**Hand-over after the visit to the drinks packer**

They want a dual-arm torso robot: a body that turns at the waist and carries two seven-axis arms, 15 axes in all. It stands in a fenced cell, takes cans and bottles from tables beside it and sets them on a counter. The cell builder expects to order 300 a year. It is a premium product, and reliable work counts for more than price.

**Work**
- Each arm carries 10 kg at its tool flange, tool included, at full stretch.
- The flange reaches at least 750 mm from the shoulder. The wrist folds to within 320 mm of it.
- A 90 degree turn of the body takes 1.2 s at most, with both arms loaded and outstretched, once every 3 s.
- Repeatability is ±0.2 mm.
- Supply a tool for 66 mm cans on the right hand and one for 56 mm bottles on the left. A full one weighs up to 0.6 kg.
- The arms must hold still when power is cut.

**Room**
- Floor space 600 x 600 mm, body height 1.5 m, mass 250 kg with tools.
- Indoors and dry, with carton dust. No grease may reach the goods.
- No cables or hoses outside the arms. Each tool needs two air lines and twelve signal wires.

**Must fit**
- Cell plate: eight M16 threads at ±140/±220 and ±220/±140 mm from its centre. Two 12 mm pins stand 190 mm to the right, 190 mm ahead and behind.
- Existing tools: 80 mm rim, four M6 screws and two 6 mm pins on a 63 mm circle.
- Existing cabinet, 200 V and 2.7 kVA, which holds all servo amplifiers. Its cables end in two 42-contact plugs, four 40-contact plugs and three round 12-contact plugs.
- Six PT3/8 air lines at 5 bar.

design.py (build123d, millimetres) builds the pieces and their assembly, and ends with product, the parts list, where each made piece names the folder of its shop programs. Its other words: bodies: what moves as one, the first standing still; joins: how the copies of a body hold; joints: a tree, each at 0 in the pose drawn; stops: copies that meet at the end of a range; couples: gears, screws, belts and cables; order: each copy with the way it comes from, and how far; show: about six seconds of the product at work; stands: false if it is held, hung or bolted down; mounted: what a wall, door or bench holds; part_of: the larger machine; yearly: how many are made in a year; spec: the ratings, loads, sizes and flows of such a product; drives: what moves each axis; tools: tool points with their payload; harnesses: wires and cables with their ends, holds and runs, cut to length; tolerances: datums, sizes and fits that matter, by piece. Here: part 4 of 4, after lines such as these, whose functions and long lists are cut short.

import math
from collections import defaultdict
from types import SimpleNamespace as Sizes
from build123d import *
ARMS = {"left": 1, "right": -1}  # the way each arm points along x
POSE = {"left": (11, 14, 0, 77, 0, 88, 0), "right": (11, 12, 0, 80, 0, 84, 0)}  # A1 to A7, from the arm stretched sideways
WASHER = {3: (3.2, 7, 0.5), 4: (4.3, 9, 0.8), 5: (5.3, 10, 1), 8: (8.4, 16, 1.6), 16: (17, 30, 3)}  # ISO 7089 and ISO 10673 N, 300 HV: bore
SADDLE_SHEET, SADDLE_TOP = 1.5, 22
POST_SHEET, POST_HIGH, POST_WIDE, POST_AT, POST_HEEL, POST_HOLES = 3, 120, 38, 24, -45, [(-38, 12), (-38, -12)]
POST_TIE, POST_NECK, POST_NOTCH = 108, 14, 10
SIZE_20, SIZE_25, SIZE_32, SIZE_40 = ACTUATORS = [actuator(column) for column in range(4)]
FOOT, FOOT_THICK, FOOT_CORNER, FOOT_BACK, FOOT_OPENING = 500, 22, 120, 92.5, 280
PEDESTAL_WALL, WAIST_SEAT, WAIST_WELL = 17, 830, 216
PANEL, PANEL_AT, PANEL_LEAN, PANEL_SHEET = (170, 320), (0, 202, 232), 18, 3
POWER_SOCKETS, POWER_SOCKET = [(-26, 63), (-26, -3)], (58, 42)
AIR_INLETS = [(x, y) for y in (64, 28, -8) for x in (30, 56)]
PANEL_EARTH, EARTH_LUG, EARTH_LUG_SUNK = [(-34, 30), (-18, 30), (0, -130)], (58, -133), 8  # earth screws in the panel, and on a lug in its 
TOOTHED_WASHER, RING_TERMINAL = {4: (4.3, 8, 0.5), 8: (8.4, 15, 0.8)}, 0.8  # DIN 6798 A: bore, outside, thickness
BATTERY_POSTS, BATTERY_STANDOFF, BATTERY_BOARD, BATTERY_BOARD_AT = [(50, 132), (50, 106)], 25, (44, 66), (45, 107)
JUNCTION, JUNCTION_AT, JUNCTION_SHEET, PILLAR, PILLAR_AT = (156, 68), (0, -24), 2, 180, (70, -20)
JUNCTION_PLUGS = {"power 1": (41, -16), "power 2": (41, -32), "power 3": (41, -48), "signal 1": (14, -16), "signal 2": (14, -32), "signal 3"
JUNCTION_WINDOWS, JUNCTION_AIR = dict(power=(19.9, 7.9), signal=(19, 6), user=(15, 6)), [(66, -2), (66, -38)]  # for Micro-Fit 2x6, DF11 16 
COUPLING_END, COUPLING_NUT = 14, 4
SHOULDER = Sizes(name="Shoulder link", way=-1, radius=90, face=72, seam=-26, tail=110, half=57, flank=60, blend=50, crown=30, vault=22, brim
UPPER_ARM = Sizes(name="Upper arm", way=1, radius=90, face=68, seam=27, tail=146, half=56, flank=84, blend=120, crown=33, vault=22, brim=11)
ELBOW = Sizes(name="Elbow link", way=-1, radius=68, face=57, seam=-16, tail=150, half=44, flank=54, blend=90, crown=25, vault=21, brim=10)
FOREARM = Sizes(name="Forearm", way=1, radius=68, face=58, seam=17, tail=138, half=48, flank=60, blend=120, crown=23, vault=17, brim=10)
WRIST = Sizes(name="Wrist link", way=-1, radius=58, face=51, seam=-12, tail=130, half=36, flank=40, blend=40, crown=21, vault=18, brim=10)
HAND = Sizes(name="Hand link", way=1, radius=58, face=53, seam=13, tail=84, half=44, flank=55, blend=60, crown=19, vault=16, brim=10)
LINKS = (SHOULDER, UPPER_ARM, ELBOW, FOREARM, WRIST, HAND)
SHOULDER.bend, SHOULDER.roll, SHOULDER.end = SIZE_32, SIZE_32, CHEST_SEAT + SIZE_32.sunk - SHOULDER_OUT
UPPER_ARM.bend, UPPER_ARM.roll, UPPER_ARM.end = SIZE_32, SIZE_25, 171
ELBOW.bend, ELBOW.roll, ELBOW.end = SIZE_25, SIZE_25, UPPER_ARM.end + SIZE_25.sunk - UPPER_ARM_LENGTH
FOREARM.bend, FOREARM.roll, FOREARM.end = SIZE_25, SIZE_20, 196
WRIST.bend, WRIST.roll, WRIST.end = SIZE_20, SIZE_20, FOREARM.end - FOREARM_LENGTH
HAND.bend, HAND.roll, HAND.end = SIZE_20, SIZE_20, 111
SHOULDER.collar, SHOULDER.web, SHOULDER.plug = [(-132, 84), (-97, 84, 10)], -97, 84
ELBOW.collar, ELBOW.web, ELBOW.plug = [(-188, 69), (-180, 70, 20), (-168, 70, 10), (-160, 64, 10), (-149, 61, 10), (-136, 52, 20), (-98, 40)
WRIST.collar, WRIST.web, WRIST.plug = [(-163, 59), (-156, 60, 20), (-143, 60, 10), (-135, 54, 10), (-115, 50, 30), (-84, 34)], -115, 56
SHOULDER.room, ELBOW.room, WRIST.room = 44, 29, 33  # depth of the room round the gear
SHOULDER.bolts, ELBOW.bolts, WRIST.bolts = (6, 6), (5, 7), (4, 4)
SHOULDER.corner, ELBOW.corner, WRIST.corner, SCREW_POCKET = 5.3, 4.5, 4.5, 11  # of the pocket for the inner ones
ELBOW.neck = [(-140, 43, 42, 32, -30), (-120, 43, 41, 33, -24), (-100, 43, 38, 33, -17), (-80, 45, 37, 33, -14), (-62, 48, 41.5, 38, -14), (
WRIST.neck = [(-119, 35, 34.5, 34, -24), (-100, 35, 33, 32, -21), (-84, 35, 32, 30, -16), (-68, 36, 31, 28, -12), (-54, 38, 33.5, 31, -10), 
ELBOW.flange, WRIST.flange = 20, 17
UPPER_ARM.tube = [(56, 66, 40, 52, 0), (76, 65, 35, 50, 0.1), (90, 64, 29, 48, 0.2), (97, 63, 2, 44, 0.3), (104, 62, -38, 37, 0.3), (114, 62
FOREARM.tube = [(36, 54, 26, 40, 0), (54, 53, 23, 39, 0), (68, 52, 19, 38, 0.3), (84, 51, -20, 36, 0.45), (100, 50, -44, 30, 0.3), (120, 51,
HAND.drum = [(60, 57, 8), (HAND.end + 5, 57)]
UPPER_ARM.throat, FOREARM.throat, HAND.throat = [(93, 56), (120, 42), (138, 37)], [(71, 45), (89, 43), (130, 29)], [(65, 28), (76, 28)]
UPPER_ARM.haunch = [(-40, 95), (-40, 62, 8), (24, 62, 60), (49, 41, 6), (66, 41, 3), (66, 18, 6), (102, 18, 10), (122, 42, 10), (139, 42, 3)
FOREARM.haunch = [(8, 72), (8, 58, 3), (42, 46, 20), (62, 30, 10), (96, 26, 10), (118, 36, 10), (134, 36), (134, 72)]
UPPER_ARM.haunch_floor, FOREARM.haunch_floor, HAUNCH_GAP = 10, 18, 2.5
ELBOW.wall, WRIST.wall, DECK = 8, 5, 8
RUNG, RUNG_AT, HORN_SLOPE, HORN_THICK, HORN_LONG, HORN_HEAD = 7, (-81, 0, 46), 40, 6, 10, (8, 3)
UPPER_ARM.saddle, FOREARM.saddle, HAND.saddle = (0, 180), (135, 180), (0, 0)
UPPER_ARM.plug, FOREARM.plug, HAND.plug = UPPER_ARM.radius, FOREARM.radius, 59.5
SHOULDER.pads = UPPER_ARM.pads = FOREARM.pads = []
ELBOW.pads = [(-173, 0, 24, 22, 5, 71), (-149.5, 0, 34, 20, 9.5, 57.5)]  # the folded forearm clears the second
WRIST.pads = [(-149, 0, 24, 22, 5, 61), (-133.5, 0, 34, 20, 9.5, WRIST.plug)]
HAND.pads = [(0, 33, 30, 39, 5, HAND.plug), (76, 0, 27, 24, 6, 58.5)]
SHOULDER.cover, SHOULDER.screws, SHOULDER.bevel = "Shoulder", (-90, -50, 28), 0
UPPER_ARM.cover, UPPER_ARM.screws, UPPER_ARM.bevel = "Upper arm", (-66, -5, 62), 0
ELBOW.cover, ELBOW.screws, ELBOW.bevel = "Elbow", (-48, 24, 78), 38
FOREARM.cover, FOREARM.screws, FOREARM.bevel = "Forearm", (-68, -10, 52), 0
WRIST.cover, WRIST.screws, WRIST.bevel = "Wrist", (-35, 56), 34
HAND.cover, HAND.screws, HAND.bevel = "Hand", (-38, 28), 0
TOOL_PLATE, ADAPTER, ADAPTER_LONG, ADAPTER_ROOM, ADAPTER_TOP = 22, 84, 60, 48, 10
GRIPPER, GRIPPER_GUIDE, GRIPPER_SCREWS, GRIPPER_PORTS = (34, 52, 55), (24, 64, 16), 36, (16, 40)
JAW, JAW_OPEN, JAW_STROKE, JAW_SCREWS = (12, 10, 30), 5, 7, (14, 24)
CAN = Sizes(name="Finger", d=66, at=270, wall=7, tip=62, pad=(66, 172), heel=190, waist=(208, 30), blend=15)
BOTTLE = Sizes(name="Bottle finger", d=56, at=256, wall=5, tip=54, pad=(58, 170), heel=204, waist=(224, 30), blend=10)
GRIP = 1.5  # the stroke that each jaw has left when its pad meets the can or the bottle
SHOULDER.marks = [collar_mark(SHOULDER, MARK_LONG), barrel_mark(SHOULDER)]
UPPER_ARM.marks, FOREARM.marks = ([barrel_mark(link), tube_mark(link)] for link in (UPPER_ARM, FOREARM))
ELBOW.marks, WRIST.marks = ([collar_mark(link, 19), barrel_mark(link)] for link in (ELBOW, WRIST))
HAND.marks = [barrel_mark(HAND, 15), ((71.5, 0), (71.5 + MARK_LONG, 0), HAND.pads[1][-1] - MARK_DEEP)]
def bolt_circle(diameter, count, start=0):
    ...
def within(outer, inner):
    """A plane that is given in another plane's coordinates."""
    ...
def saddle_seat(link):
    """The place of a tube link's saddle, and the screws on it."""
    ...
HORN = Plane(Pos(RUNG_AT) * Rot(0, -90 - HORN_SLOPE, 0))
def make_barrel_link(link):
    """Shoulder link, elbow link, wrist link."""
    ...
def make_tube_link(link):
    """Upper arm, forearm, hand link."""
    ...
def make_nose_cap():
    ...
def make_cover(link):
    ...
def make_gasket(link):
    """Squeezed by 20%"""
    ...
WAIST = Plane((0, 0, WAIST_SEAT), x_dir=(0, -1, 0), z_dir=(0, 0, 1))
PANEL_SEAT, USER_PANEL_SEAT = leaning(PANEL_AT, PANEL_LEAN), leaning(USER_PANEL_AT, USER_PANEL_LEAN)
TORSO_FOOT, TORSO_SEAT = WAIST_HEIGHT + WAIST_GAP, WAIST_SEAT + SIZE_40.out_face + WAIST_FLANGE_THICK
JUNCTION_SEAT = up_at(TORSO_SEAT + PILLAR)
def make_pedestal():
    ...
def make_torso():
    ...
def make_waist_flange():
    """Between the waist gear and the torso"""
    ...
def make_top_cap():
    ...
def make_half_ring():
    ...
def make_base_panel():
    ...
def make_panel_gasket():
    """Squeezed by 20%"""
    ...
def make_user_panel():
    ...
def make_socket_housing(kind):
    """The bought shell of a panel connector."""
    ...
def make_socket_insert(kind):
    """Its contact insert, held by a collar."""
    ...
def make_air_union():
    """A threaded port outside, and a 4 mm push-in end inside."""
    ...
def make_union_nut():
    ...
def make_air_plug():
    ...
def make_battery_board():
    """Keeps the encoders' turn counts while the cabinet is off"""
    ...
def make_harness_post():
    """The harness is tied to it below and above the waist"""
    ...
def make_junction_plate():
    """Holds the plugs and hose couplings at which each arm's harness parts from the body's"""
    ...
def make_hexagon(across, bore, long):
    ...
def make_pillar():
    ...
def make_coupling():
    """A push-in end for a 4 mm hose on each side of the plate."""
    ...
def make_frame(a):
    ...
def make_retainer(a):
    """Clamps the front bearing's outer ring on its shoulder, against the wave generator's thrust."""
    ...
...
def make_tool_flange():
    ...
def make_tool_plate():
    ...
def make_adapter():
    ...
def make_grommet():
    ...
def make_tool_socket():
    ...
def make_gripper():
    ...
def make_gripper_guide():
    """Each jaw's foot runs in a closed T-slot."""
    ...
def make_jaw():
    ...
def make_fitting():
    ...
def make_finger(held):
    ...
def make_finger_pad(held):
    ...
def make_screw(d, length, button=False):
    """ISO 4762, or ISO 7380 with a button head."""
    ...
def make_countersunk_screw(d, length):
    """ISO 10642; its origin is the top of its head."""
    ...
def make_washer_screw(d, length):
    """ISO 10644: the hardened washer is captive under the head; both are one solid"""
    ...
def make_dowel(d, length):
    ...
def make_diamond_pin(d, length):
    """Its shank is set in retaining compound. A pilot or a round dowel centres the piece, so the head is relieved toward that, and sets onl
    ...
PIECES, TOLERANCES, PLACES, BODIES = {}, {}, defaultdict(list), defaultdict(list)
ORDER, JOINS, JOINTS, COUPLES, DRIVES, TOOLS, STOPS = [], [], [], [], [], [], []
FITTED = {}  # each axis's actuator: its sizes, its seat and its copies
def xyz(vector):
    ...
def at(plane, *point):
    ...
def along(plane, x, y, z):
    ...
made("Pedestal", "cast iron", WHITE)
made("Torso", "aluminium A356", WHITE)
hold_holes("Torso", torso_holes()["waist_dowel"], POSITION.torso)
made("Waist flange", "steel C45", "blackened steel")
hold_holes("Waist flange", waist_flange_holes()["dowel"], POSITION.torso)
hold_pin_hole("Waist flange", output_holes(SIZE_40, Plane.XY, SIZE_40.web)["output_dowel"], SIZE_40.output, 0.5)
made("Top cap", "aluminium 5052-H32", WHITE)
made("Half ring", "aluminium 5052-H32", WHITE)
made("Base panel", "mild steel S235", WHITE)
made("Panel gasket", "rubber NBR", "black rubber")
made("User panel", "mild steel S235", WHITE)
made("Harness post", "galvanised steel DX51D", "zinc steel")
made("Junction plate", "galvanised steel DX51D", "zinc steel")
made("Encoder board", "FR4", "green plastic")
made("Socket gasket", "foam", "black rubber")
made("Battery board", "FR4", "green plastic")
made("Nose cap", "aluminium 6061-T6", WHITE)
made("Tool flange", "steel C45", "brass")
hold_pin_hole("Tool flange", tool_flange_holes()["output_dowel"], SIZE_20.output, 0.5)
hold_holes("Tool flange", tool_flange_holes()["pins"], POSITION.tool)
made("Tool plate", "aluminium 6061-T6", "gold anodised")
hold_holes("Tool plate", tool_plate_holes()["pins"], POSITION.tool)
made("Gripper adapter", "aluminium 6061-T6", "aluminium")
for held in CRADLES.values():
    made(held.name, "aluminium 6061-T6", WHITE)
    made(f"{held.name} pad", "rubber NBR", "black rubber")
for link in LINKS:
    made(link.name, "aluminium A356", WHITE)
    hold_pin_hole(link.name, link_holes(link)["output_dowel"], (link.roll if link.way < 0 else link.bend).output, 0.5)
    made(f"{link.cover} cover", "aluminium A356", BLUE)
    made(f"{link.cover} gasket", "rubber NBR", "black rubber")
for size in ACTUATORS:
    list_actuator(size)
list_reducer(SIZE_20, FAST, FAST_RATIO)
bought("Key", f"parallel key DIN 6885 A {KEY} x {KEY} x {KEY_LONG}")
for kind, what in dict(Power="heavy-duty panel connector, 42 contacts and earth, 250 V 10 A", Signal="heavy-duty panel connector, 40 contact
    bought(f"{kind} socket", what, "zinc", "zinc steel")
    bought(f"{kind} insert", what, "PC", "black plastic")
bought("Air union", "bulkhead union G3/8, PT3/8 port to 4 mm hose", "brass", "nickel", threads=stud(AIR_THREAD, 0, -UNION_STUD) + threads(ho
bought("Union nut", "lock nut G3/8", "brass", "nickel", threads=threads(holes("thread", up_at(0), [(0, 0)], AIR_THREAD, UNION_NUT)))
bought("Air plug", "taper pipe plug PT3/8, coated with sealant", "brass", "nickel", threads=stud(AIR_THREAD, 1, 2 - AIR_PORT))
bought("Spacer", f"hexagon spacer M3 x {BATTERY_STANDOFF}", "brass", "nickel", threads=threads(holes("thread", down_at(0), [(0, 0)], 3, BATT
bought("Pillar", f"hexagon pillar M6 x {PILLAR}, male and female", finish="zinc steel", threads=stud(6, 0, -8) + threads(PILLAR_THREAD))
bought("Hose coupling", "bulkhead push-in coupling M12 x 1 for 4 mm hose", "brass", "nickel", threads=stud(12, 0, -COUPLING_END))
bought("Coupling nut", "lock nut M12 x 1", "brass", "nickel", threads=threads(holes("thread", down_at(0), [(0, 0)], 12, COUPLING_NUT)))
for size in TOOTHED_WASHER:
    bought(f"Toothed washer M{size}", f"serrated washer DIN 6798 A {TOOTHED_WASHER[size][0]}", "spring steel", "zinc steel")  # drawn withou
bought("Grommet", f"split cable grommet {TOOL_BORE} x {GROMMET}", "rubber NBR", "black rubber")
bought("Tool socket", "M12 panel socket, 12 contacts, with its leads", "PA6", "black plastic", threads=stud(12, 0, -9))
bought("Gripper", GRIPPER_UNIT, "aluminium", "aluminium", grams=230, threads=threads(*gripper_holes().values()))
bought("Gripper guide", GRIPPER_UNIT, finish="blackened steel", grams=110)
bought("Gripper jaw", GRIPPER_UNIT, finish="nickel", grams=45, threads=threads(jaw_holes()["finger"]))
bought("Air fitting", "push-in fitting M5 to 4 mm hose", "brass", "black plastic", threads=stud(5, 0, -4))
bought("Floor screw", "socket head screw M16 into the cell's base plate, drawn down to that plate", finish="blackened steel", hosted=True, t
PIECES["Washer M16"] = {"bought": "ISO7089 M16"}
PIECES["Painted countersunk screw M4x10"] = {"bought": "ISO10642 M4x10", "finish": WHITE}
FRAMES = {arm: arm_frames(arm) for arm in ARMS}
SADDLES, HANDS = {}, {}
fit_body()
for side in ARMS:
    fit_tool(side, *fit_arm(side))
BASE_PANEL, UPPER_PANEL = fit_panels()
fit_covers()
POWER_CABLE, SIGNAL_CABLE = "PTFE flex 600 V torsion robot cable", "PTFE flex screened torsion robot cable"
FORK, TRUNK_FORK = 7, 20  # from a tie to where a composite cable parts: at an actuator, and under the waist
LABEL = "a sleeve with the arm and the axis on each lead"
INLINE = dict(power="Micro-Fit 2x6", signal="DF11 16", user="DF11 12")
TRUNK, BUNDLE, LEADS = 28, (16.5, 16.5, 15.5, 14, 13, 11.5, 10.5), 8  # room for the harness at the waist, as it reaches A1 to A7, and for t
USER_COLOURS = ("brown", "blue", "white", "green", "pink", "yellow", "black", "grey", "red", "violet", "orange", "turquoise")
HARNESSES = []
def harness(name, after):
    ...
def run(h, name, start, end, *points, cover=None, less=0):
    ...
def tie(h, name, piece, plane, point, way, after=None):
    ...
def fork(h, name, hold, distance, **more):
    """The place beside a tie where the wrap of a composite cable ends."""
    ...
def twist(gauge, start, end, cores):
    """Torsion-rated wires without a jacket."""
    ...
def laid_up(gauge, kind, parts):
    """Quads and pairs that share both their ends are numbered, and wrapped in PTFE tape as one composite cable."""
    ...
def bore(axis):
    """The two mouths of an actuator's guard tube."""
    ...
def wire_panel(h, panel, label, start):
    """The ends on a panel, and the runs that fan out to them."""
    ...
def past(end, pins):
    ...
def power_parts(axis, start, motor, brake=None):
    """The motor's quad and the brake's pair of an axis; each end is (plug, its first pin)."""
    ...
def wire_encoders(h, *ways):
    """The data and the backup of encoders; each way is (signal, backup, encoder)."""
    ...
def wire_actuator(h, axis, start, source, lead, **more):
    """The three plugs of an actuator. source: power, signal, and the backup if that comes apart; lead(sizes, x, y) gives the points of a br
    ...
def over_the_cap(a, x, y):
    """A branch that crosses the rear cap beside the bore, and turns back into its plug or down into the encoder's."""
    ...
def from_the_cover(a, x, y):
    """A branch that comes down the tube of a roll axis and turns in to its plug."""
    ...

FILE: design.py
def along_the_forearm(a, x, y):
    """Likewise; the encoder's lead passes beside the harness under the forearm's cover."""
    return from_the_cover(a, x, y) or [(60, -20, 20 - FOREARM.end)]


def with_a_loop(a, x, y):
    """Likewise, where the tube is short: the encoder's lead keeps its slack in a loop under the cover."""
    high = 54 if a is SIZE_20 else 76
    return from_the_cover(a, x, y) or [(high, 14, a.back - 6), (high - 2, 30, a.back - 19), (high - 6, 16, a.back - 34), (x + 9, 2, a.back - 22)]


def from_the_post(a, x, y):
    """A branch that rises to the waist's actuator."""
    return [(25, y / 2, a.back - 50), (x + 10, y, a.back - 6)] if y else []


def wire_user(h, n, start, end, inlets=(), outlets=()):
    h.cables.append(twist(28, (start, 1), (end, 1), [(f"user {n}-{pin}", colour, 0.5) for pin, colour in enumerate(USER_COLOURS, 1)]))
    h.cables.extend({"kind": "red PU hose", "d": 4, "from": inlet, "to": outlet} for inlet, outlet in zip(inlets, outlets))


def at_base(axis):
    """Where the power, the signal and the backup of an axis start."""
    if axis == "waist":
        return ("base signal 4", 1), ("base signal 3", 1), ("backup 1", 15)
    n, k = list(ARMS).index(axis.split()[0]) + 1, int(axis[-1]) - 1
    return (f"base power {n}", 6 * k + 1), (f"base signal {n}", 5 * k + 1), (f"backup {n}", 2 * k + 1)


def at_trunk(axis):
    """The numbers of the same wires under the waist."""
    first = ("trunk", 13 * list(FITTED).index(axis) + 1)
    return first, past(first, 6), past(first, 11)


def at_junction(arm, k):
    """Two axes share a plug."""
    plug, half = divmod(k + 1, 2)
    return (f"{arm} power {plug}", 6 * half + 1), (f"{arm} signal {plug}", 8 * half + 1)


def wire_junction(h, n, arm, hold, mate=None):
    """An arm's plugs and hoses on the junction plate: the body's from under it, or their mates from over it."""
    side, way = ("over", 1) if mate else ("under", -1)
    face, out = JUNCTION_SEAT.offset(JUNCTION_SHEET), [0, 0, way]
    for name, (x, y) in JUNCTION_PLUGS.items():
        end = {"on": "Junction plate-1", "by": INLINE[name.split()[0]], "at": at(face, ARMS[arm] * x, y, 0), "out": out, "row": [1, 0, 0], "keyed": LABEL}
        h.ends[f"{arm} {name}"] = end | ({"mates": f"{mate.name}.{arm} {name}"} if mate else {"after": "@junction"})
    for k, (x, y) in enumerate(JUNCTION_AIR, 1):
        end = {"on": f"Hose coupling-{2 * n - 2 + k}", "by": "fitting", "at": at(face, ARMS[arm] * x, y, way * COUPLING_END), "out": out}
        h.ends[f"{arm} air {k}"] = end if mate else end | {"after": "@junction"}
    for name in (*JUNCTION_PLUGS, "air 1", "air 2"):
        run(h, f"{side} {name}", hold, f"{arm} {name}")


def wire_body():
    """It is threaded through the waist's actuator and plugged into it on the bench."""
    a, beside, top, h = SIZE_40, POST_SHEET - POST_AT + TRUNK / 2, TORSO_SEAT - WAIST_SEAT, harness("Body harness", "Harness post-1")
    below = tie(h, "below the waist", "Harness post-1", WAIST, (beside, 0, a.back - POST_TIE), (0, 0, 1))
    above = tie(h, "above the waist", "Harness post-2", WAIST, (beside, 0, top + POST_TIE), (0, 0, 1))
    fan = "behind the panel"
    h.holds[fan] = {"at": [0, 20, 430], "along": [0, -0.2, 1]}
    wire_panel(h, BASE_PANEL, "base", fan)
    run(h, "up the pedestal", fan, fork(h, "trunk", below, -TRUNK_FORK), cover="braid")
    run(h, "trunk fork", "trunk", below, cover="braid")
    h.cables.extend(laid_up(26, POWER_CABLE, [part for axis in FITTED for part in power_parts(axis, at_base(axis)[0], at_trunk(axis)[0])]))
    wire_encoders(h, *((*at_base(axis)[1:], at_trunk(axis)[1]) for axis in FITTED))
    run(h, "through the waist", below, above, *bore("waist"), cover="braid")  # hangs straight, clear of the guard tube
    wire_actuator(h, "waist", below, at_trunk("waist"), from_the_post)
    wire_panel(h, UPPER_PANEL, "torso", above)
    wire_user(h, 3, "base user 3", "torso user 1", ["base air 5", "base air 6"], ["torso air 1", "torso air 2"])
    for n, arm in enumerate(ARMS, 1):
        h.ends[f"backup {n}"] = {"board": "Battery board-1", "ref": f"J{n}"}
        run(h, "backup", fan, f"backup {n}", cover="braid")
        unit, b, fitted = FITTED[f"{arm} A1"], SIZE_32, f"@{arm} A1 actuator"
        here = tie(h, f"{arm} A1 leads", unit.holder, unit.seat, (b.tongue - b.saddle_at, 0, b.back - b.saddle + SADDLE_SHEET + LEADS / 2), (1, 0, 0), fitted)
        run(h, "to A1", above, here, at(JUNCTION_SEAT, ARMS[arm] * 28, JUNCTION_AT[1] + JUNCTION[1] / 2 + 10, 0), cover="braid")
        wire_actuator(h, f"{arm} A1", here, at_trunk(f"{arm} A1"), over_the_cap, after=fitted)
        wire_junction(h, n, arm, above)
        plugs = {f"{arm} A{k + 1}": at_junction(arm, k) for k in range(1, 7)}
        for axis, (power, _) in plugs.items():
            h.cables.extend(laid_up(26, POWER_CABLE, power_parts(axis, at_trunk(axis)[0], power)))
        wire_encoders(h, *((*at_trunk(axis)[1:], signal) for axis, (_, signal) in plugs.items()))
        wire_user(h, n, f"base user {n}", f"{arm} user 1", [f"base air {2 * n - 1}", f"base air {2 * n}"], [f"{arm} air 1", f"{arm} air 2"])
    return h


def on_saddle(h, name, piece, plane, a, bundle, looped, after=None, dip=0):
    """A straight run is tied on the saddle's tongue, and a loop along its bridge."""
    return tie(h, name, piece, plane, (0 if looped else a.tongue, 0, a.saddle + (1 + dip) * bundle / 2), (0, 1, 0) if looped else (1, 0, -dip), after)


def wire_arm(n, arm, body):
    """Through all seven bores in a greased, braided sleeve, tied on both sides of each bend axis, with a loop for A1, A4 and A7.
    Each joint has 2 mm or more of free harness for a degree of its travel each way."""
    frames, hand, h = FRAMES[arm], HANDS[arm], harness(f"{arm.title()} arm harness", f"@{arm} A1 actuator")
    rising = {0: [(-98, 0, 17), (-88, 0, 52), (-74, 0, 74)], 2: [(-125, 0, 5), (-90, 0, 32)], 4: [(-108, 0, 6)]}
    falling = {1: [(94, 0, 65), (107, 0, 28), (115, 0, 7)], 3: [(4, 44, 62), (44, 28, 62), (84, 10, 48), (125, 0, 12)], 5: [(60, 0, 48), (67, 0, 20), (76, 0, 3)]}
    loops = {0: [(12, 44, 29), (52, 58, 35), (72, 30, 33), (64, 5, 16)], 3: [(-4, -19, 59), (-22, -26, 65), (-39, -18, 66), (-45, 4, 65)],
             6: [(61, 15, 58), (44, 31, 58), (0, 32, 56), (-30, 0, 55), (0, -30, 55), (40, -18, 53), (61, -7, 38)]}
    for k in range(7):
        axis = f"{arm} A{k + 1}"
        unit, fitted = FITTED[axis], f"@{axis} actuator"
        a = unit.sizes
        if k in (2, 4, 6):
            wire_actuator(h, axis, last, at_junction(arm, k), along_the_forearm if k == 4 else with_a_loop)
            continue
        saddle = within(unit.seat, cap_saddle_seat(a))
        if unit.holder:
            here = on_saddle(h, f"{axis} in", unit.holder, saddle, a, BUNDLE[k], k == 0, fitted)
        else:
            here = tie(h, f"{axis} in", f"{WRIST.name}-{n}", within(frames[k - 1], HORN), (-(HORN_HEAD[0] + BUNDLE[k]) / 2, 0, HORN_LONG - 3), (0, 0, -1), fitted)
        if k == 0:
            wire_junction(h, n, arm, here, body)
            last, way = here, [at(saddle, x, ARMS[arm] * y, z) for x, y, z in loops[0]]
            continue
        run(h, f"to A{k + 1}", last, here, *way, *bore(f"{arm} A{k}"), *(at(frames[k - 1], *p) for p in rising[k - 1]), cover="braid")
        wire_actuator(h, axis, here, at_junction(arm, k), over_the_cap, after=fitted)
        last = on_saddle(h, f"{axis} out", SADDLES[axis], within(frames[k], saddle_seat(LINKS[k])[0]), a, BUNDLE[k + 1], k in loops, dip=0.25 * (k == 5))
        run(h, f"through A{k + 1}", here, last, *bore(axis), *(at(frames[k], *p) for p in loops.get(k, [])), cover="braid")
        way = [at(frames[k], *p) for p in falling[k]]
    tool, grip = frames[6], f"{arm} grommet"
    h.holds[grip] = {"by": hand.grommet, "after": hand.grommet, "at": at(tool, 0, 0, TOOL_PLATE - 1), "along": xyz(tool.z_dir)}
    run(h, "through A7", last, grip, *(at(frames[5], *p) for p in loops[6]), *way[1:], *bore(f"{arm} A7"), cover="braid")
    hole = TOOL_PLATE + HOSE_HOLE_AT
    for k, (fitting, port) in enumerate(zip(hand.fittings, GRIPPER_PORTS)):
        end, z = f"{arm} port {k + 1}", GRIPPER_AT + port
        h.ends[end] = {"on": hand.cylinder, "drawn": fitting, "after": f"@{arm} gripper", "by": "fitting", "fitted_in_place": True, "at": at(tool, 0, GRIPPER[1] / 2 + 15, z), "out": xyz(tool.y_dir)}
        run(h, f"port {k + 1}", grip, end, at(tool, 0, ADAPTER / 2 - 8, hole + 2.5 - 5 * k), at(tool, 0, ADAPTER / 2 + (z - hole) / 2 + 8, (z + hole) / 2))
    plug = {"on": hand.grommet, "by": INLINE["user"], "at": at(tool, 0, -11, TOOL_PLATE + 12), "row": xyz(tool.z_dir)}
    h.ends["tool"] = plug | {"out": xyz(tool.x_dir), "after": hand.grommet}
    run(h, "tool plug", grip, "tool", at(tool, 9, 0, hole - 4))
    wire_user(h, n, f"{arm} user 1", "tool", [f"{arm} air 1", f"{arm} air 2"], [f"{arm} port 1", f"{arm} port 2"])

    leads = harness(f"{arm.title()} tool leads", hand.socket)  # they get their plug once the socket is screwed in
    leads.ends["socket"] = {"on": hand.socket, "by": "lead", "at": at(hand.mouth, 0, 0, -9), "out": xyz(-hand.mouth.z_dir),
                            "pins": {str(pin): at(hand.mouth, *spot, -9) for pin, spot in enumerate(bolt_circle(6, 9) + bolt_circle(2.2, 3), 1)}}
    leads.ends["plug"] = plug | {"out": xyz(-tool.x_dir), "mates": f"{h.name}.tool", "fitted_in_place": True}
    run(leads, "tool socket", "socket", "plug", at(tool, -2, -8, hole + 8))
    wire_user(leads, n, "socket", "plug")


def wire_earth():
    """From each power socket's earth terminal to the base panel, and from the panel to the pedestal."""
    face, washer = BASE_PANEL.face, TOOTHED_WASHER[4][2]

    def ring(piece, plane, spot, way, side):
        return {"on": piece, "by": "ring M4", "at": at(plane, *spot, side * washer), "out": along(plane, *way, 0), "row": along(plane, 0, 0, side)}

    rings = [ring(name, face.offset(-PANEL_SHEET), spot, way, -1) for name, spot, way in zip(BASE_PANEL.earths, PANEL_EARTH, ((-1, 0), (1, 0), (0, 1)))]
    sources = [{"on": insert, "by": "ferrule", "at": at(face, x + side * (POWER_SOCKET[0] / 2 - 5), y, -8), "out": along(face, 0, 0, -1)}
               for ((x, y), _, insert), side in zip(BASE_PANEL.sockets["power"], (-1, 1))]
    sources.append(ring(BASE_PANEL.lug, PANEL_SEAT.offset(-EARTH_LUG_SUNK), EARTH_LUG, (0, 1), 1))
    for n, (source, end, length) in enumerate(zip(sources, rings, ("socket earth", "socket earth", "pedestal earth")), 1):
        h = harness(f"Earth lead {n}", BASE_PANEL.lug if n == 3 else end["on"])
        h.ends.update(start=source, panel=end)
        run(h, length, "start", "panel")
        h.wires.append(["PE", "start.1", "panel.1", "1.5 mm2 flex green-yellow"])


BODY_HARNESS = wire_body()
for number, side in enumerate(ARMS, 1):
    wire_arm(number, side, BODY_HARNESS)
wire_earth()
FLOWS = [{"of": "air", "bar": 5, "bore": 2, "in": at(BASE_PANEL.face, *AIR_INLETS[2 * n + k], 0), "out": at(FRAMES[arm][6], 0, GRIPPER[1] / 2, GRIPPER_AT + port)}
         for n, arm in enumerate(ARMS) for k, port in enumerate(GRIPPER_PORTS)]


# ================================================================ assembly
def copies(piece, shape):
    return [place * shape for place in PLACES[piece]]


if __name__ == "__main__":
    assembly = Compound(children=[
        *copies("Pedestal", make_pedestal()),  # Pedestal
        *copies("Torso", make_torso()),  # Torso
        *copies("Waist flange", make_waist_flange()),  # Waist flange
        *copies("Top cap", make_top_cap()),  # Top cap
        *copies("Half ring", make_half_ring()),  # Half ring
        *copies("Base panel", make_base_panel()),  # Base panel
        *copies("Panel gasket", make_panel_gasket()),  # Panel gasket
        *copies("User panel", make_user_panel()),  # User panel
        *copies("Harness post", make_harness_post()),  # Harness post
        *copies("Junction plate", make_junction_plate()),  # Junction plate
        *copies("Encoder board", make_encoder_board()),  # Encoder board
        *copies("Socket gasket", make_socket_gasket()),  # Socket gasket
        *copies("Battery board", make_battery_board()),  # Battery board
        *copies("Nose cap", make_nose_cap()),  # Nose cap
        *copies("Tool flange", make_tool_flange()),  # Tool flange
        *copies("Tool plate", make_tool_plate()),  # Tool plate
        *copies("Gripper adapter", make_adapter()),  # Gripper adapter
        *copies("Finger", make_finger(CAN)),  # Finger
        *copies("Finger pad", make_finger_pad(CAN)),  # Finger pad
        *copies("Bottle finger", make_finger(BOTTLE)),  # Bottle finger
        *copies("Bottle finger pad", make_finger_pad(BOTTLE)),  # Bottle finger pad
        *copies("Shoulder link", make_barrel_link(SHOULDER)),  # Shoulder link
        *copies("Shoulder cover", make_cover(SHOULDER)),  # Shoulder cover
        *copies("Shoulder gasket", make_gasket(SHOULDER)),  # Shoulder gasket
        *copies("Upper arm", make_tube_link(UPPER_ARM)),  # Upper arm
        *copies("Upper arm cover", make_cover(UPPER_ARM)),  # Upper arm cover
        *copies("Upper arm gasket", make_gasket(UPPER_ARM)),  # Upper arm gasket
        *copies("Elbow link", make_barrel_link(ELBOW)),  # Elbow link
        *copies("Elbow cover", make_cover(ELBOW)),  # Elbow cover
        *copies("Elbow gasket", make_gasket(ELBOW)),  # Elbow gasket
        *copies("Forearm", make_tube_link(FOREARM)),  # Forearm
        *copies("Forearm cover", make_cover(FOREARM)),  # Forearm cover
        *copies("Forearm gasket", make_gasket(FOREARM)),  # Forearm gasket
        *copies("Wrist link", make_barrel_link(WRIST)),  # Wrist link
        *copies("Wrist cover", make_cover(WRIST)),  # Wrist cover
        *copies("Wrist gasket", make_gasket(WRIST)),  # Wrist gasket
        *copies("Hand link", make_tube_link(HAND)),  # Hand link
        *copies("Hand cover", make_cover(HAND)),  # Hand cover
        *copies("Hand gasket", make_gasket(HAND)),  # Hand gasket
        *copies("Actuator frame 20", make_frame(SIZE_20)),  # Actuator frame 20
        *copies("Hollow shaft 20", make_shaft(SIZE_20)),  # Hollow shaft 20
        *copies("Rear cap 20", make_cap(SIZE_20)),  # Rear cap 20
        *copies("Guard tube 20", make_guard_tube(SIZE_20)),  # Guard tube 20
        *copies("Cable bush 20", make_bush(SIZE_20)),  # Cable bush 20
        *copies("Cable saddle 20", make_saddle(SIZE_20)),  # Cable saddle 20
        *copies("Flexspline 20", make_flexspline(SIZE_20)),  # Flexspline 20
        *copies("Circular spline 20", make_circular_spline(SIZE_20)),  # Circular spline 20
        *copies("Wave generator 20", make_wave_generator(SIZE_20)),  # Wave generator 20
        *copies("Stator 20", make_stator(SIZE_20)),  # Stator 20
        *copies("Rotor 20", make_rotor(SIZE_20)),  # Rotor 20
        *copies("Brake 20", make_brake(SIZE_20)),  # Brake 20
        *copies("Brake disc 20", make_brake_disc(SIZE_20)),  # Brake disc 20
        *copies("Brake hub 20", make_brake_hub(SIZE_20)),  # Brake hub 20
        *copies("Wave washer 20", make_wave_washer(SIZE_20)),  # Wave washer 20
        *copies("Bearing inner ring 20", make_inner_ring(SIZE_20)),  # Bearing inner ring 20
        *copies("Bearing outer ring 20", make_outer_ring(SIZE_20)),  # Bearing outer ring 20
        *copies("Bearing retainer 20", make_retainer(SIZE_20)),  # Bearing retainer 20
        *copies("Snap ring 20", make_snap_ring(SIZE_20)),  # Snap ring 20
        *copies("Oil seal 20", make_seal(SIZE_20.shaft, SIZE_20.seal)),  # Oil seal 20
        *copies("Dust seal 20", make_seal(SIZE_20.disc_hub, SIZE_20.dust_seal)),  # Dust seal 20
        *copies("O-ring 20", make_o_ring(SIZE_20.flexspline)),  # O-ring 20
        *copies("Brim O-ring 20", make_o_ring(SIZE_20.brim)),  # Brim O-ring 20
        *copies("Circlip 20", make_circlip(SIZE_20)),  # Circlip 20
        *copies("Code disc 20", make_code_disc(SIZE_20)),  # Code disc 20
        *copies("Diamond pin 3x8", make_diamond_pin(3, 8)),  # Diamond pin 3x8
        *copies("Actuator frame 25", make_frame(SIZE_25)),  # Actuator frame 25
        *copies("Hollow shaft 25", make_shaft(SIZE_25)),  # Hollow shaft 25
        *copies("Rear cap 25", make_cap(SIZE_25)),  # Rear cap 25
        *copies("Guard tube 25", make_guard_tube(SIZE_25)),  # Guard tube 25
        *copies("Cable bush 25", make_bush(SIZE_25)),  # Cable bush 25
        *copies("Cable saddle 25", make_saddle(SIZE_25)),  # Cable saddle 25
        *copies("Flexspline 25", make_flexspline(SIZE_25)),  # Flexspline 25
        *copies("Circular spline 25", make_circular_spline(SIZE_25)),  # Circular spline 25
        *copies("Wave generator 25", make_wave_generator(SIZE_25)),  # Wave generator 25
        *copies("Stator 25", make_stator(SIZE_25)),  # Stator 25
        *copies("Rotor 25", make_rotor(SIZE_25)),  # Rotor 25
        *copies("Brake 25", make_brake(SIZE_25)),  # Brake 25
        *copies("Brake disc 25", make_brake_disc(SIZE_25)),  # Brake disc 25
        *copies("Brake hub 25", make_brake_hub(SIZE_25)),  # Brake hub 25
        *copies("Wave washer 25", make_wave_washer(SIZE_25)),  # Wave washer 25
        *copies("Bearing inner ring 25", make_inner_ring(SIZE_25)),  # Bearing inner ring 25
        *copies("Bearing outer ring 25", make_outer_ring(SIZE_25)),  # Bearing outer ring 25
        *copies("Bearing retainer 25", make_retainer(SIZE_25)),  # Bearing retainer 25
        *copies("Snap ring 25", make_snap_ring(SIZE_25)),  # Snap ring 25
        *copies("Oil seal 25", make_seal(SIZE_25.shaft, SIZE_25.seal)),  # Oil seal 25
        *copies("Dust seal 25", make_seal(SIZE_25.disc_hub, SIZE_25.dust_seal)),  # Dust seal 25
        *copies("O-ring 25", make_o_ring(SIZE_25.flexspline)),  # O-ring 25
        *copies("Brim O-ring 25", make_o_ring(SIZE_25.brim)),  # Brim O-ring 25
        *copies("Circlip 25", make_circlip(SIZE_25)),  # Circlip 25
        *copies("Code disc 25", make_code_disc(SIZE_25)),  # Code disc 25
        *copies("Diamond pin 4x10", make_diamond_pin(4, 10)),  # Diamond pin 4x10
        *copies("Actuator frame 32", make_frame(SIZE_32)),  # Actuator frame 32
        *copies("Hollow shaft 32", make_shaft(SIZE_32)),  # Hollow shaft 32
        *copies("Rear cap 32", make_cap(SIZE_32)),  # Rear cap 32
        *copies("Guard tube 32", make_guard_tube(SIZE_32)),  # Guard tube 32
        *copies("Cable bush 32", make_bush(SIZE_32)),  # Cable bush 32
        *copies("Cable saddle 32", make_saddle(SIZE_32)),  # Cable saddle 32
        *copies("Flexspline 32", make_flexspline(SIZE_32)),  # Flexspline 32
        *copies("Circular spline 32", make_circular_spline(SIZE_32)),  # Circular spline 32
        *copies("Wave generator 32", make_wave_generator(SIZE_32)),  # Wave generator 32
        *copies("Stator 32", make_stator(SIZE_32)),  # Stator 32
        *copies("Rotor 32", make_rotor(SIZE_32)),  # Rotor 32
        *copies("Brake 32", make_brake(SIZE_32)),  # Brake 32
        *copies("Brake disc 32", make_brake_disc(SIZE_32)),  # Brake disc 32
        *copies("Brake hub 32", make_brake_hub(SIZE_32)),  # Brake hub 32
        *copies("Wave washer 32", make_wave_washer(SIZE_32)),  # Wave washer 32
        *copies("Bearing inner ring 32", make_inner_ring(SIZE_32)),  # Bearing inner ring 32
        *copies("Bearing outer ring 32", make_outer_ring(SIZE_32)),  # Bearing outer ring 32
        *copies("Bearing retainer 32", make_retainer(SIZE_32)),  # Bearing retainer 32
        *copies("Snap ring 32", make_snap_ring(SIZE_32)),  # Snap ring 32
        *copies("Oil seal 32", make_seal(SIZE_32.shaft, SIZE_32.seal)),  # Oil seal 32
        *copies("Dust seal 32", make_seal(SIZE_32.disc_hub, SIZE_32.dust_seal)),  # Dust seal 32
        *copies("O-ring 32", make_o_ring(SIZE_32.flexspline)),  # O-ring 32
        *copies("Brim O-ring 32", make_o_ring(SIZE_32.brim)),  # Brim O-ring 32
        *copies("Circlip 32", make_circlip(SIZE_32)),  # Circlip 32
        *copies("Code disc 32", make_code_disc(SIZE_32)),  # Code disc 32
        *copies("Diamond pin 5x12", make_diamond_pin(5, 12)),  # Diamond pin 5x12
        *copies("Actuator frame 40", make_frame(SIZE_40)),  # Actuator frame 40
        *copies("Hollow shaft 40", make_shaft(SIZE_40)),  # Hollow shaft 40
        *copies("Rear cap 40", make_cap(SIZE_40)),  # Rear cap 40
        *copies("Guard tube 40", make_guard_tube(SIZE_40)),  # Guard tube 40
        *copies("Cable bush 40", make_bush(SIZE_40)),  # Cable bush 40
        *copies("Flexspline 40", make_flexspline(SIZE_40)),  # Flexspline 40
        *copies("Circular spline 40", make_circular_spline(SIZE_40)),  # Circular spline 40
        *copies("Wave generator 40", make_wave_generator(SIZE_40)),  # Wave generator 40
        *copies("Stator 40", make_stator(SIZE_40)),  # Stator 40
        *copies("Rotor 40", make_rotor(SIZE_40)),  # Rotor 40
        *copies("Brake 40", make_brake(SIZE_40)),  # Brake 40
        *copies("Brake disc 40", make_brake_disc(SIZE_40)),  # Brake disc 40
        *copies("Brake hub 40", make_brake_hub(SIZE_40)),  # Brake hub 40
        *copies("Wave washer 40", make_wave_washer(SIZE_40)),  # Wave washer 40
        *copies("Bearing inner ring 40", make_inner_ring(SIZE_40)),  # Bearing inner ring 40
        *copies("Bearing outer ring 40", make_outer_ring(SIZE_40)),  # Bearing outer ring 40
        *copies("Bearing retainer 40", make_retainer(SIZE_40)),  # Bearing retainer 40
        *copies("Oil seal 40", make_seal(SIZE_40.shaft, SIZE_40.seal)),  # Oil seal 40
        *copies("Dust seal 40", make_seal(SIZE_40.disc_hub, SIZE_40.dust_seal)),  # Dust seal 40
        *copies("O-ring 40", make_o_ring(SIZE_40.flexspline)),  # O-ring 40
        *copies("Brim O-ring 40", make_o_ring(SIZE_40.brim)),  # Brim O-ring 40
        *copies("Circlip 40", make_circlip(SIZE_40)),  # Circlip 40
        *copies("Code disc 40", make_code_disc(SIZE_40)),  # Code disc 40
        *copies("Diamond pin 6x12", make_diamond_pin(6, 12)),  # Diamond pin 6x12
        *copies("Flexspline 20 fast", make_flexspline(SIZE_20)),  # Flexspline 20 fast
        *copies("Circular spline 20 fast", make_circular_spline(SIZE_20)),  # Circular spline 20 fast
        *copies("Wave generator 20 fast", make_wave_generator(SIZE_20)),  # Wave generator 20 fast
        *copies("Key", make_key()),  # Key
        *copies("Power socket", make_socket_housing("power")),  # Power socket
        *copies("Power insert", make_socket_insert("power")),  # Power insert
        *copies("Signal socket", make_socket_housing("signal")),  # Signal socket
        *copies("Signal insert", make_socket_insert("signal")),  # Signal insert
        *copies("User socket", make_socket_housing("user")),  # User socket
        *copies("User insert", make_socket_insert("user")),  # User insert
        *copies("Air union", make_air_union()),  # Air union
        *copies("Union nut", make_union_nut()),  # Union nut
        *copies("Air plug", make_air_plug()),  # Air plug
        *copies("Spacer", make_hexagon(5.5, 3, BATTERY_STANDOFF)),  # Spacer
        *copies("Pillar", make_pillar()),  # Pillar
        *copies("Hose coupling", make_coupling()),  # Hose coupling
        *copies("Coupling nut", make_hexagon(14, 12, COUPLING_NUT)),  # Coupling nut
        *copies("Grommet", make_grommet()),  # Grommet
        *copies("Tool socket", make_tool_socket()),  # Tool socket
        *copies("Gripper", make_gripper()),  # Gripper
        *copies("Gripper guide", make_gripper_guide()),  # Gripper guide
        *copies("Gripper jaw", make_jaw()),  # Gripper jaw
        *copies("Air fitting", make_fitting()),  # Air fitting
        *copies("Floor screw", make_screw(16, FOOT_THICK + 3)),  # Floor screw
        *copies("Dowel 3x8", make_dowel(3, 8)),  # Dowel 3x8
        *copies("Dowel 4x10", make_dowel(4, 10)),  # Dowel 4x10
        *copies("Dowel 5x12", make_dowel(5, 12)),  # Dowel 5x12
        *copies("Dowel 6x12", make_dowel(6, 12)),  # Dowel 6x12
        *copies("Painted button screw M3x8", make_screw(3, 8, button=True)),  # Painted button screw M3x8
        *copies("Painted button screw M4x10", make_screw(4, 10, button=True)),  # Painted button screw M4x10
        *copies("Painted button screw M5x8", make_screw(5, 8, button=True)),  # Painted button screw M5x8
        *copies("Painted button screw M6x8", make_screw(6, 8, button=True)),  # Painted button screw M6x8
        *copies("Painted countersunk screw M4x10", make_countersunk_screw(4, 10)),  # Painted countersunk screw M4x10
        *copies("Painted screw M2.5x6", make_screw(2.5, 6)),  # Painted screw M2.5x6
        *copies("Painted washer screw M3x25", make_washer_screw(3, 25)),  # Painted washer screw M3x25
        *copies("Painted washer screw M4x20", make_washer_screw(4, 20)),  # Painted washer screw M4x20
        *copies("Painted washer screw M5x30", make_washer_screw(5, 30)),  # Painted washer screw M5x30
        *copies("Button screw M2.5x6", make_screw(2.5, 6, button=True)),  # Button screw M2.5x6
        *copies("Screw M2x6", make_screw(2, 6)),  # Screw M2x6
        *copies("Screw M2.5x6", make_screw(2.5, 6)),  # Screw M2.5x6
        *copies("Screw M3x6", make_screw(3, 6)),  # Screw M3x6
        *copies("Screw M3x8", make_screw(3, 8)),  # Screw M3x8
        *copies("Screw M3x16", make_screw(3, 16)),  # Screw M3x16
        *copies("Screw M3x20", make_screw(3, 20)),  # Screw M3x20
        *copies("Screw M3x25", make_screw(3, 25)),  # Screw M3x25
        *copies("Screw M4x6", make_screw(4, 6)),  # Screw M4x6
        *copies("Screw M4x8", make_screw(4, 8)),  # Screw M4x8
        *copies("Screw M4x12", make_screw(4, 12)),  # Screw M4x12
        *copies("Screw M4x16", make_screw(4, 16)),  # Screw M4x16
        *copies("Screw M4x20", make_screw(4, 20)),  # Screw M4x20
        *copies("Screw M4x25", make_screw(4, 25)),  # Screw M4x25
        *copies("Screw M4x30", make_screw(4, 30)),  # Screw M4x30
        *copies("Screw M5x12", make_screw(5, 12)),  # Screw M5x12
        *copies("Screw M5x20", make_screw(5, 20)),  # Screw M5x20
        *copies("Screw M5x35", make_screw(5, 35)),  # Screw M5x35
        *copies("Screw M6x8", make_screw(6, 8)),  # Screw M6x8
        *copies("Screw M6x12", make_screw(6, 12)),  # Screw M6x12
        *copies("Screw M6x20", make_screw(6, 20)),  # Screw M6x20
        *copies("Screw M6x25", make_screw(6, 25)),  # Screw M6x25
        *copies("Screw M6x45", make_screw(6, 45)),  # Screw M6x45
        *copies("Screw M6x80", make_screw(6, 80)),  # Screw M6x80
        *copies("Screw M8x16", make_screw(8, 16)),  # Screw M8x16
        *copies("Toothed washer M4", make_ring(*TOOTHED_WASHER[4])),  # Toothed washer M4
        *copies("Toothed washer M8", make_ring(*TOOTHED_WASHER[8])),  # Toothed washer M8

        *copies("Washer M16", make_ring(*WASHER[16])),  # Washer M16
        *copies("Washer screw M3x25", make_washer_screw(3, 25)),  # Washer screw M3x25
        *copies("Washer screw M4x20", make_washer_screw(4, 20)),  # Washer screw M4x20
        *copies("Washer screw M5x30", make_washer_screw(5, 30)),  # Washer screw M5x30
        *copies("Washer screw M8x35", make_washer_screw(8, 35)),  # Washer screw M8x35
    ])


OVER_TABLE, AT_TABLE = (89, -48, 21, 110, -9, 50, 25), (71, -41, 55, 93, -13, 57, 48)
OVER_COUNTER, AT_COUNTER, COUNTER = (71, -40, 27, 131, 13, 22, 4), (51, -40, 76, 108, -14, 33, 61), -80


def reach(seconds, waist, left, right=None, gripping=False):
    move = {f"{arm} A{k + 1}": angle - POSE[arm][k] for arm, angles in zip(ARMS, (left, right or left)) for k, angle in enumerate(angles)}
    jaws = {f"{arm} {side} jaw": (GRIP if gripping else JAW_STROKE) - JAW_OPEN for arm in ARMS for side in ("upper", "lower")}
    return {"move": {"waist": waist, **move, **jaws}, "seconds": seconds}


SHOW = [reach(1.2, 0, OVER_TABLE), reach(0.5, 0, AT_TABLE), reach(0.2, 0, AT_TABLE, gripping=True), reach(0.5, 0, OVER_TABLE, gripping=True),
        reach(1.2, COUNTER, OVER_COUNTER, gripping=True), reach(0.6, COUNTER, AT_COUNTER, gripping=True), reach(0.2, COUNTER, AT_COUNTER),
        reach(0.5, COUNTER, OVER_COUNTER), reach(1.2, 0, **POSE)]

product = {
    "name": "Dual-arm torso robot, 15 axes, 10 kg an arm",
    "yearly": 300,
    "pieces": PIECES,
    "bodies": BODIES,
    "joins": JOINS,
    "tolerances": TOLERANCES,
    "joints": JOINTS,
    "stops": STOPS,
    "couples": COUPLES,
    "drives": DRIVES,
    "tools": TOOLS,
    "harnesses": HARNESSES,
    "order": ORDER,
    "show": SHOW,
    "stands": False,
    "mounted": ["Pedestal-1"],
    "part_of": "robot cell, to whose base plate it is bolted",
    "spec": {"grams": 223500, "volts": 200, "watts": 2700,
             "mates": [["Tool flange-1", "PCD 63"], ["Tool flange-2", "PCD 63"]], "flows": FLOWS},
}
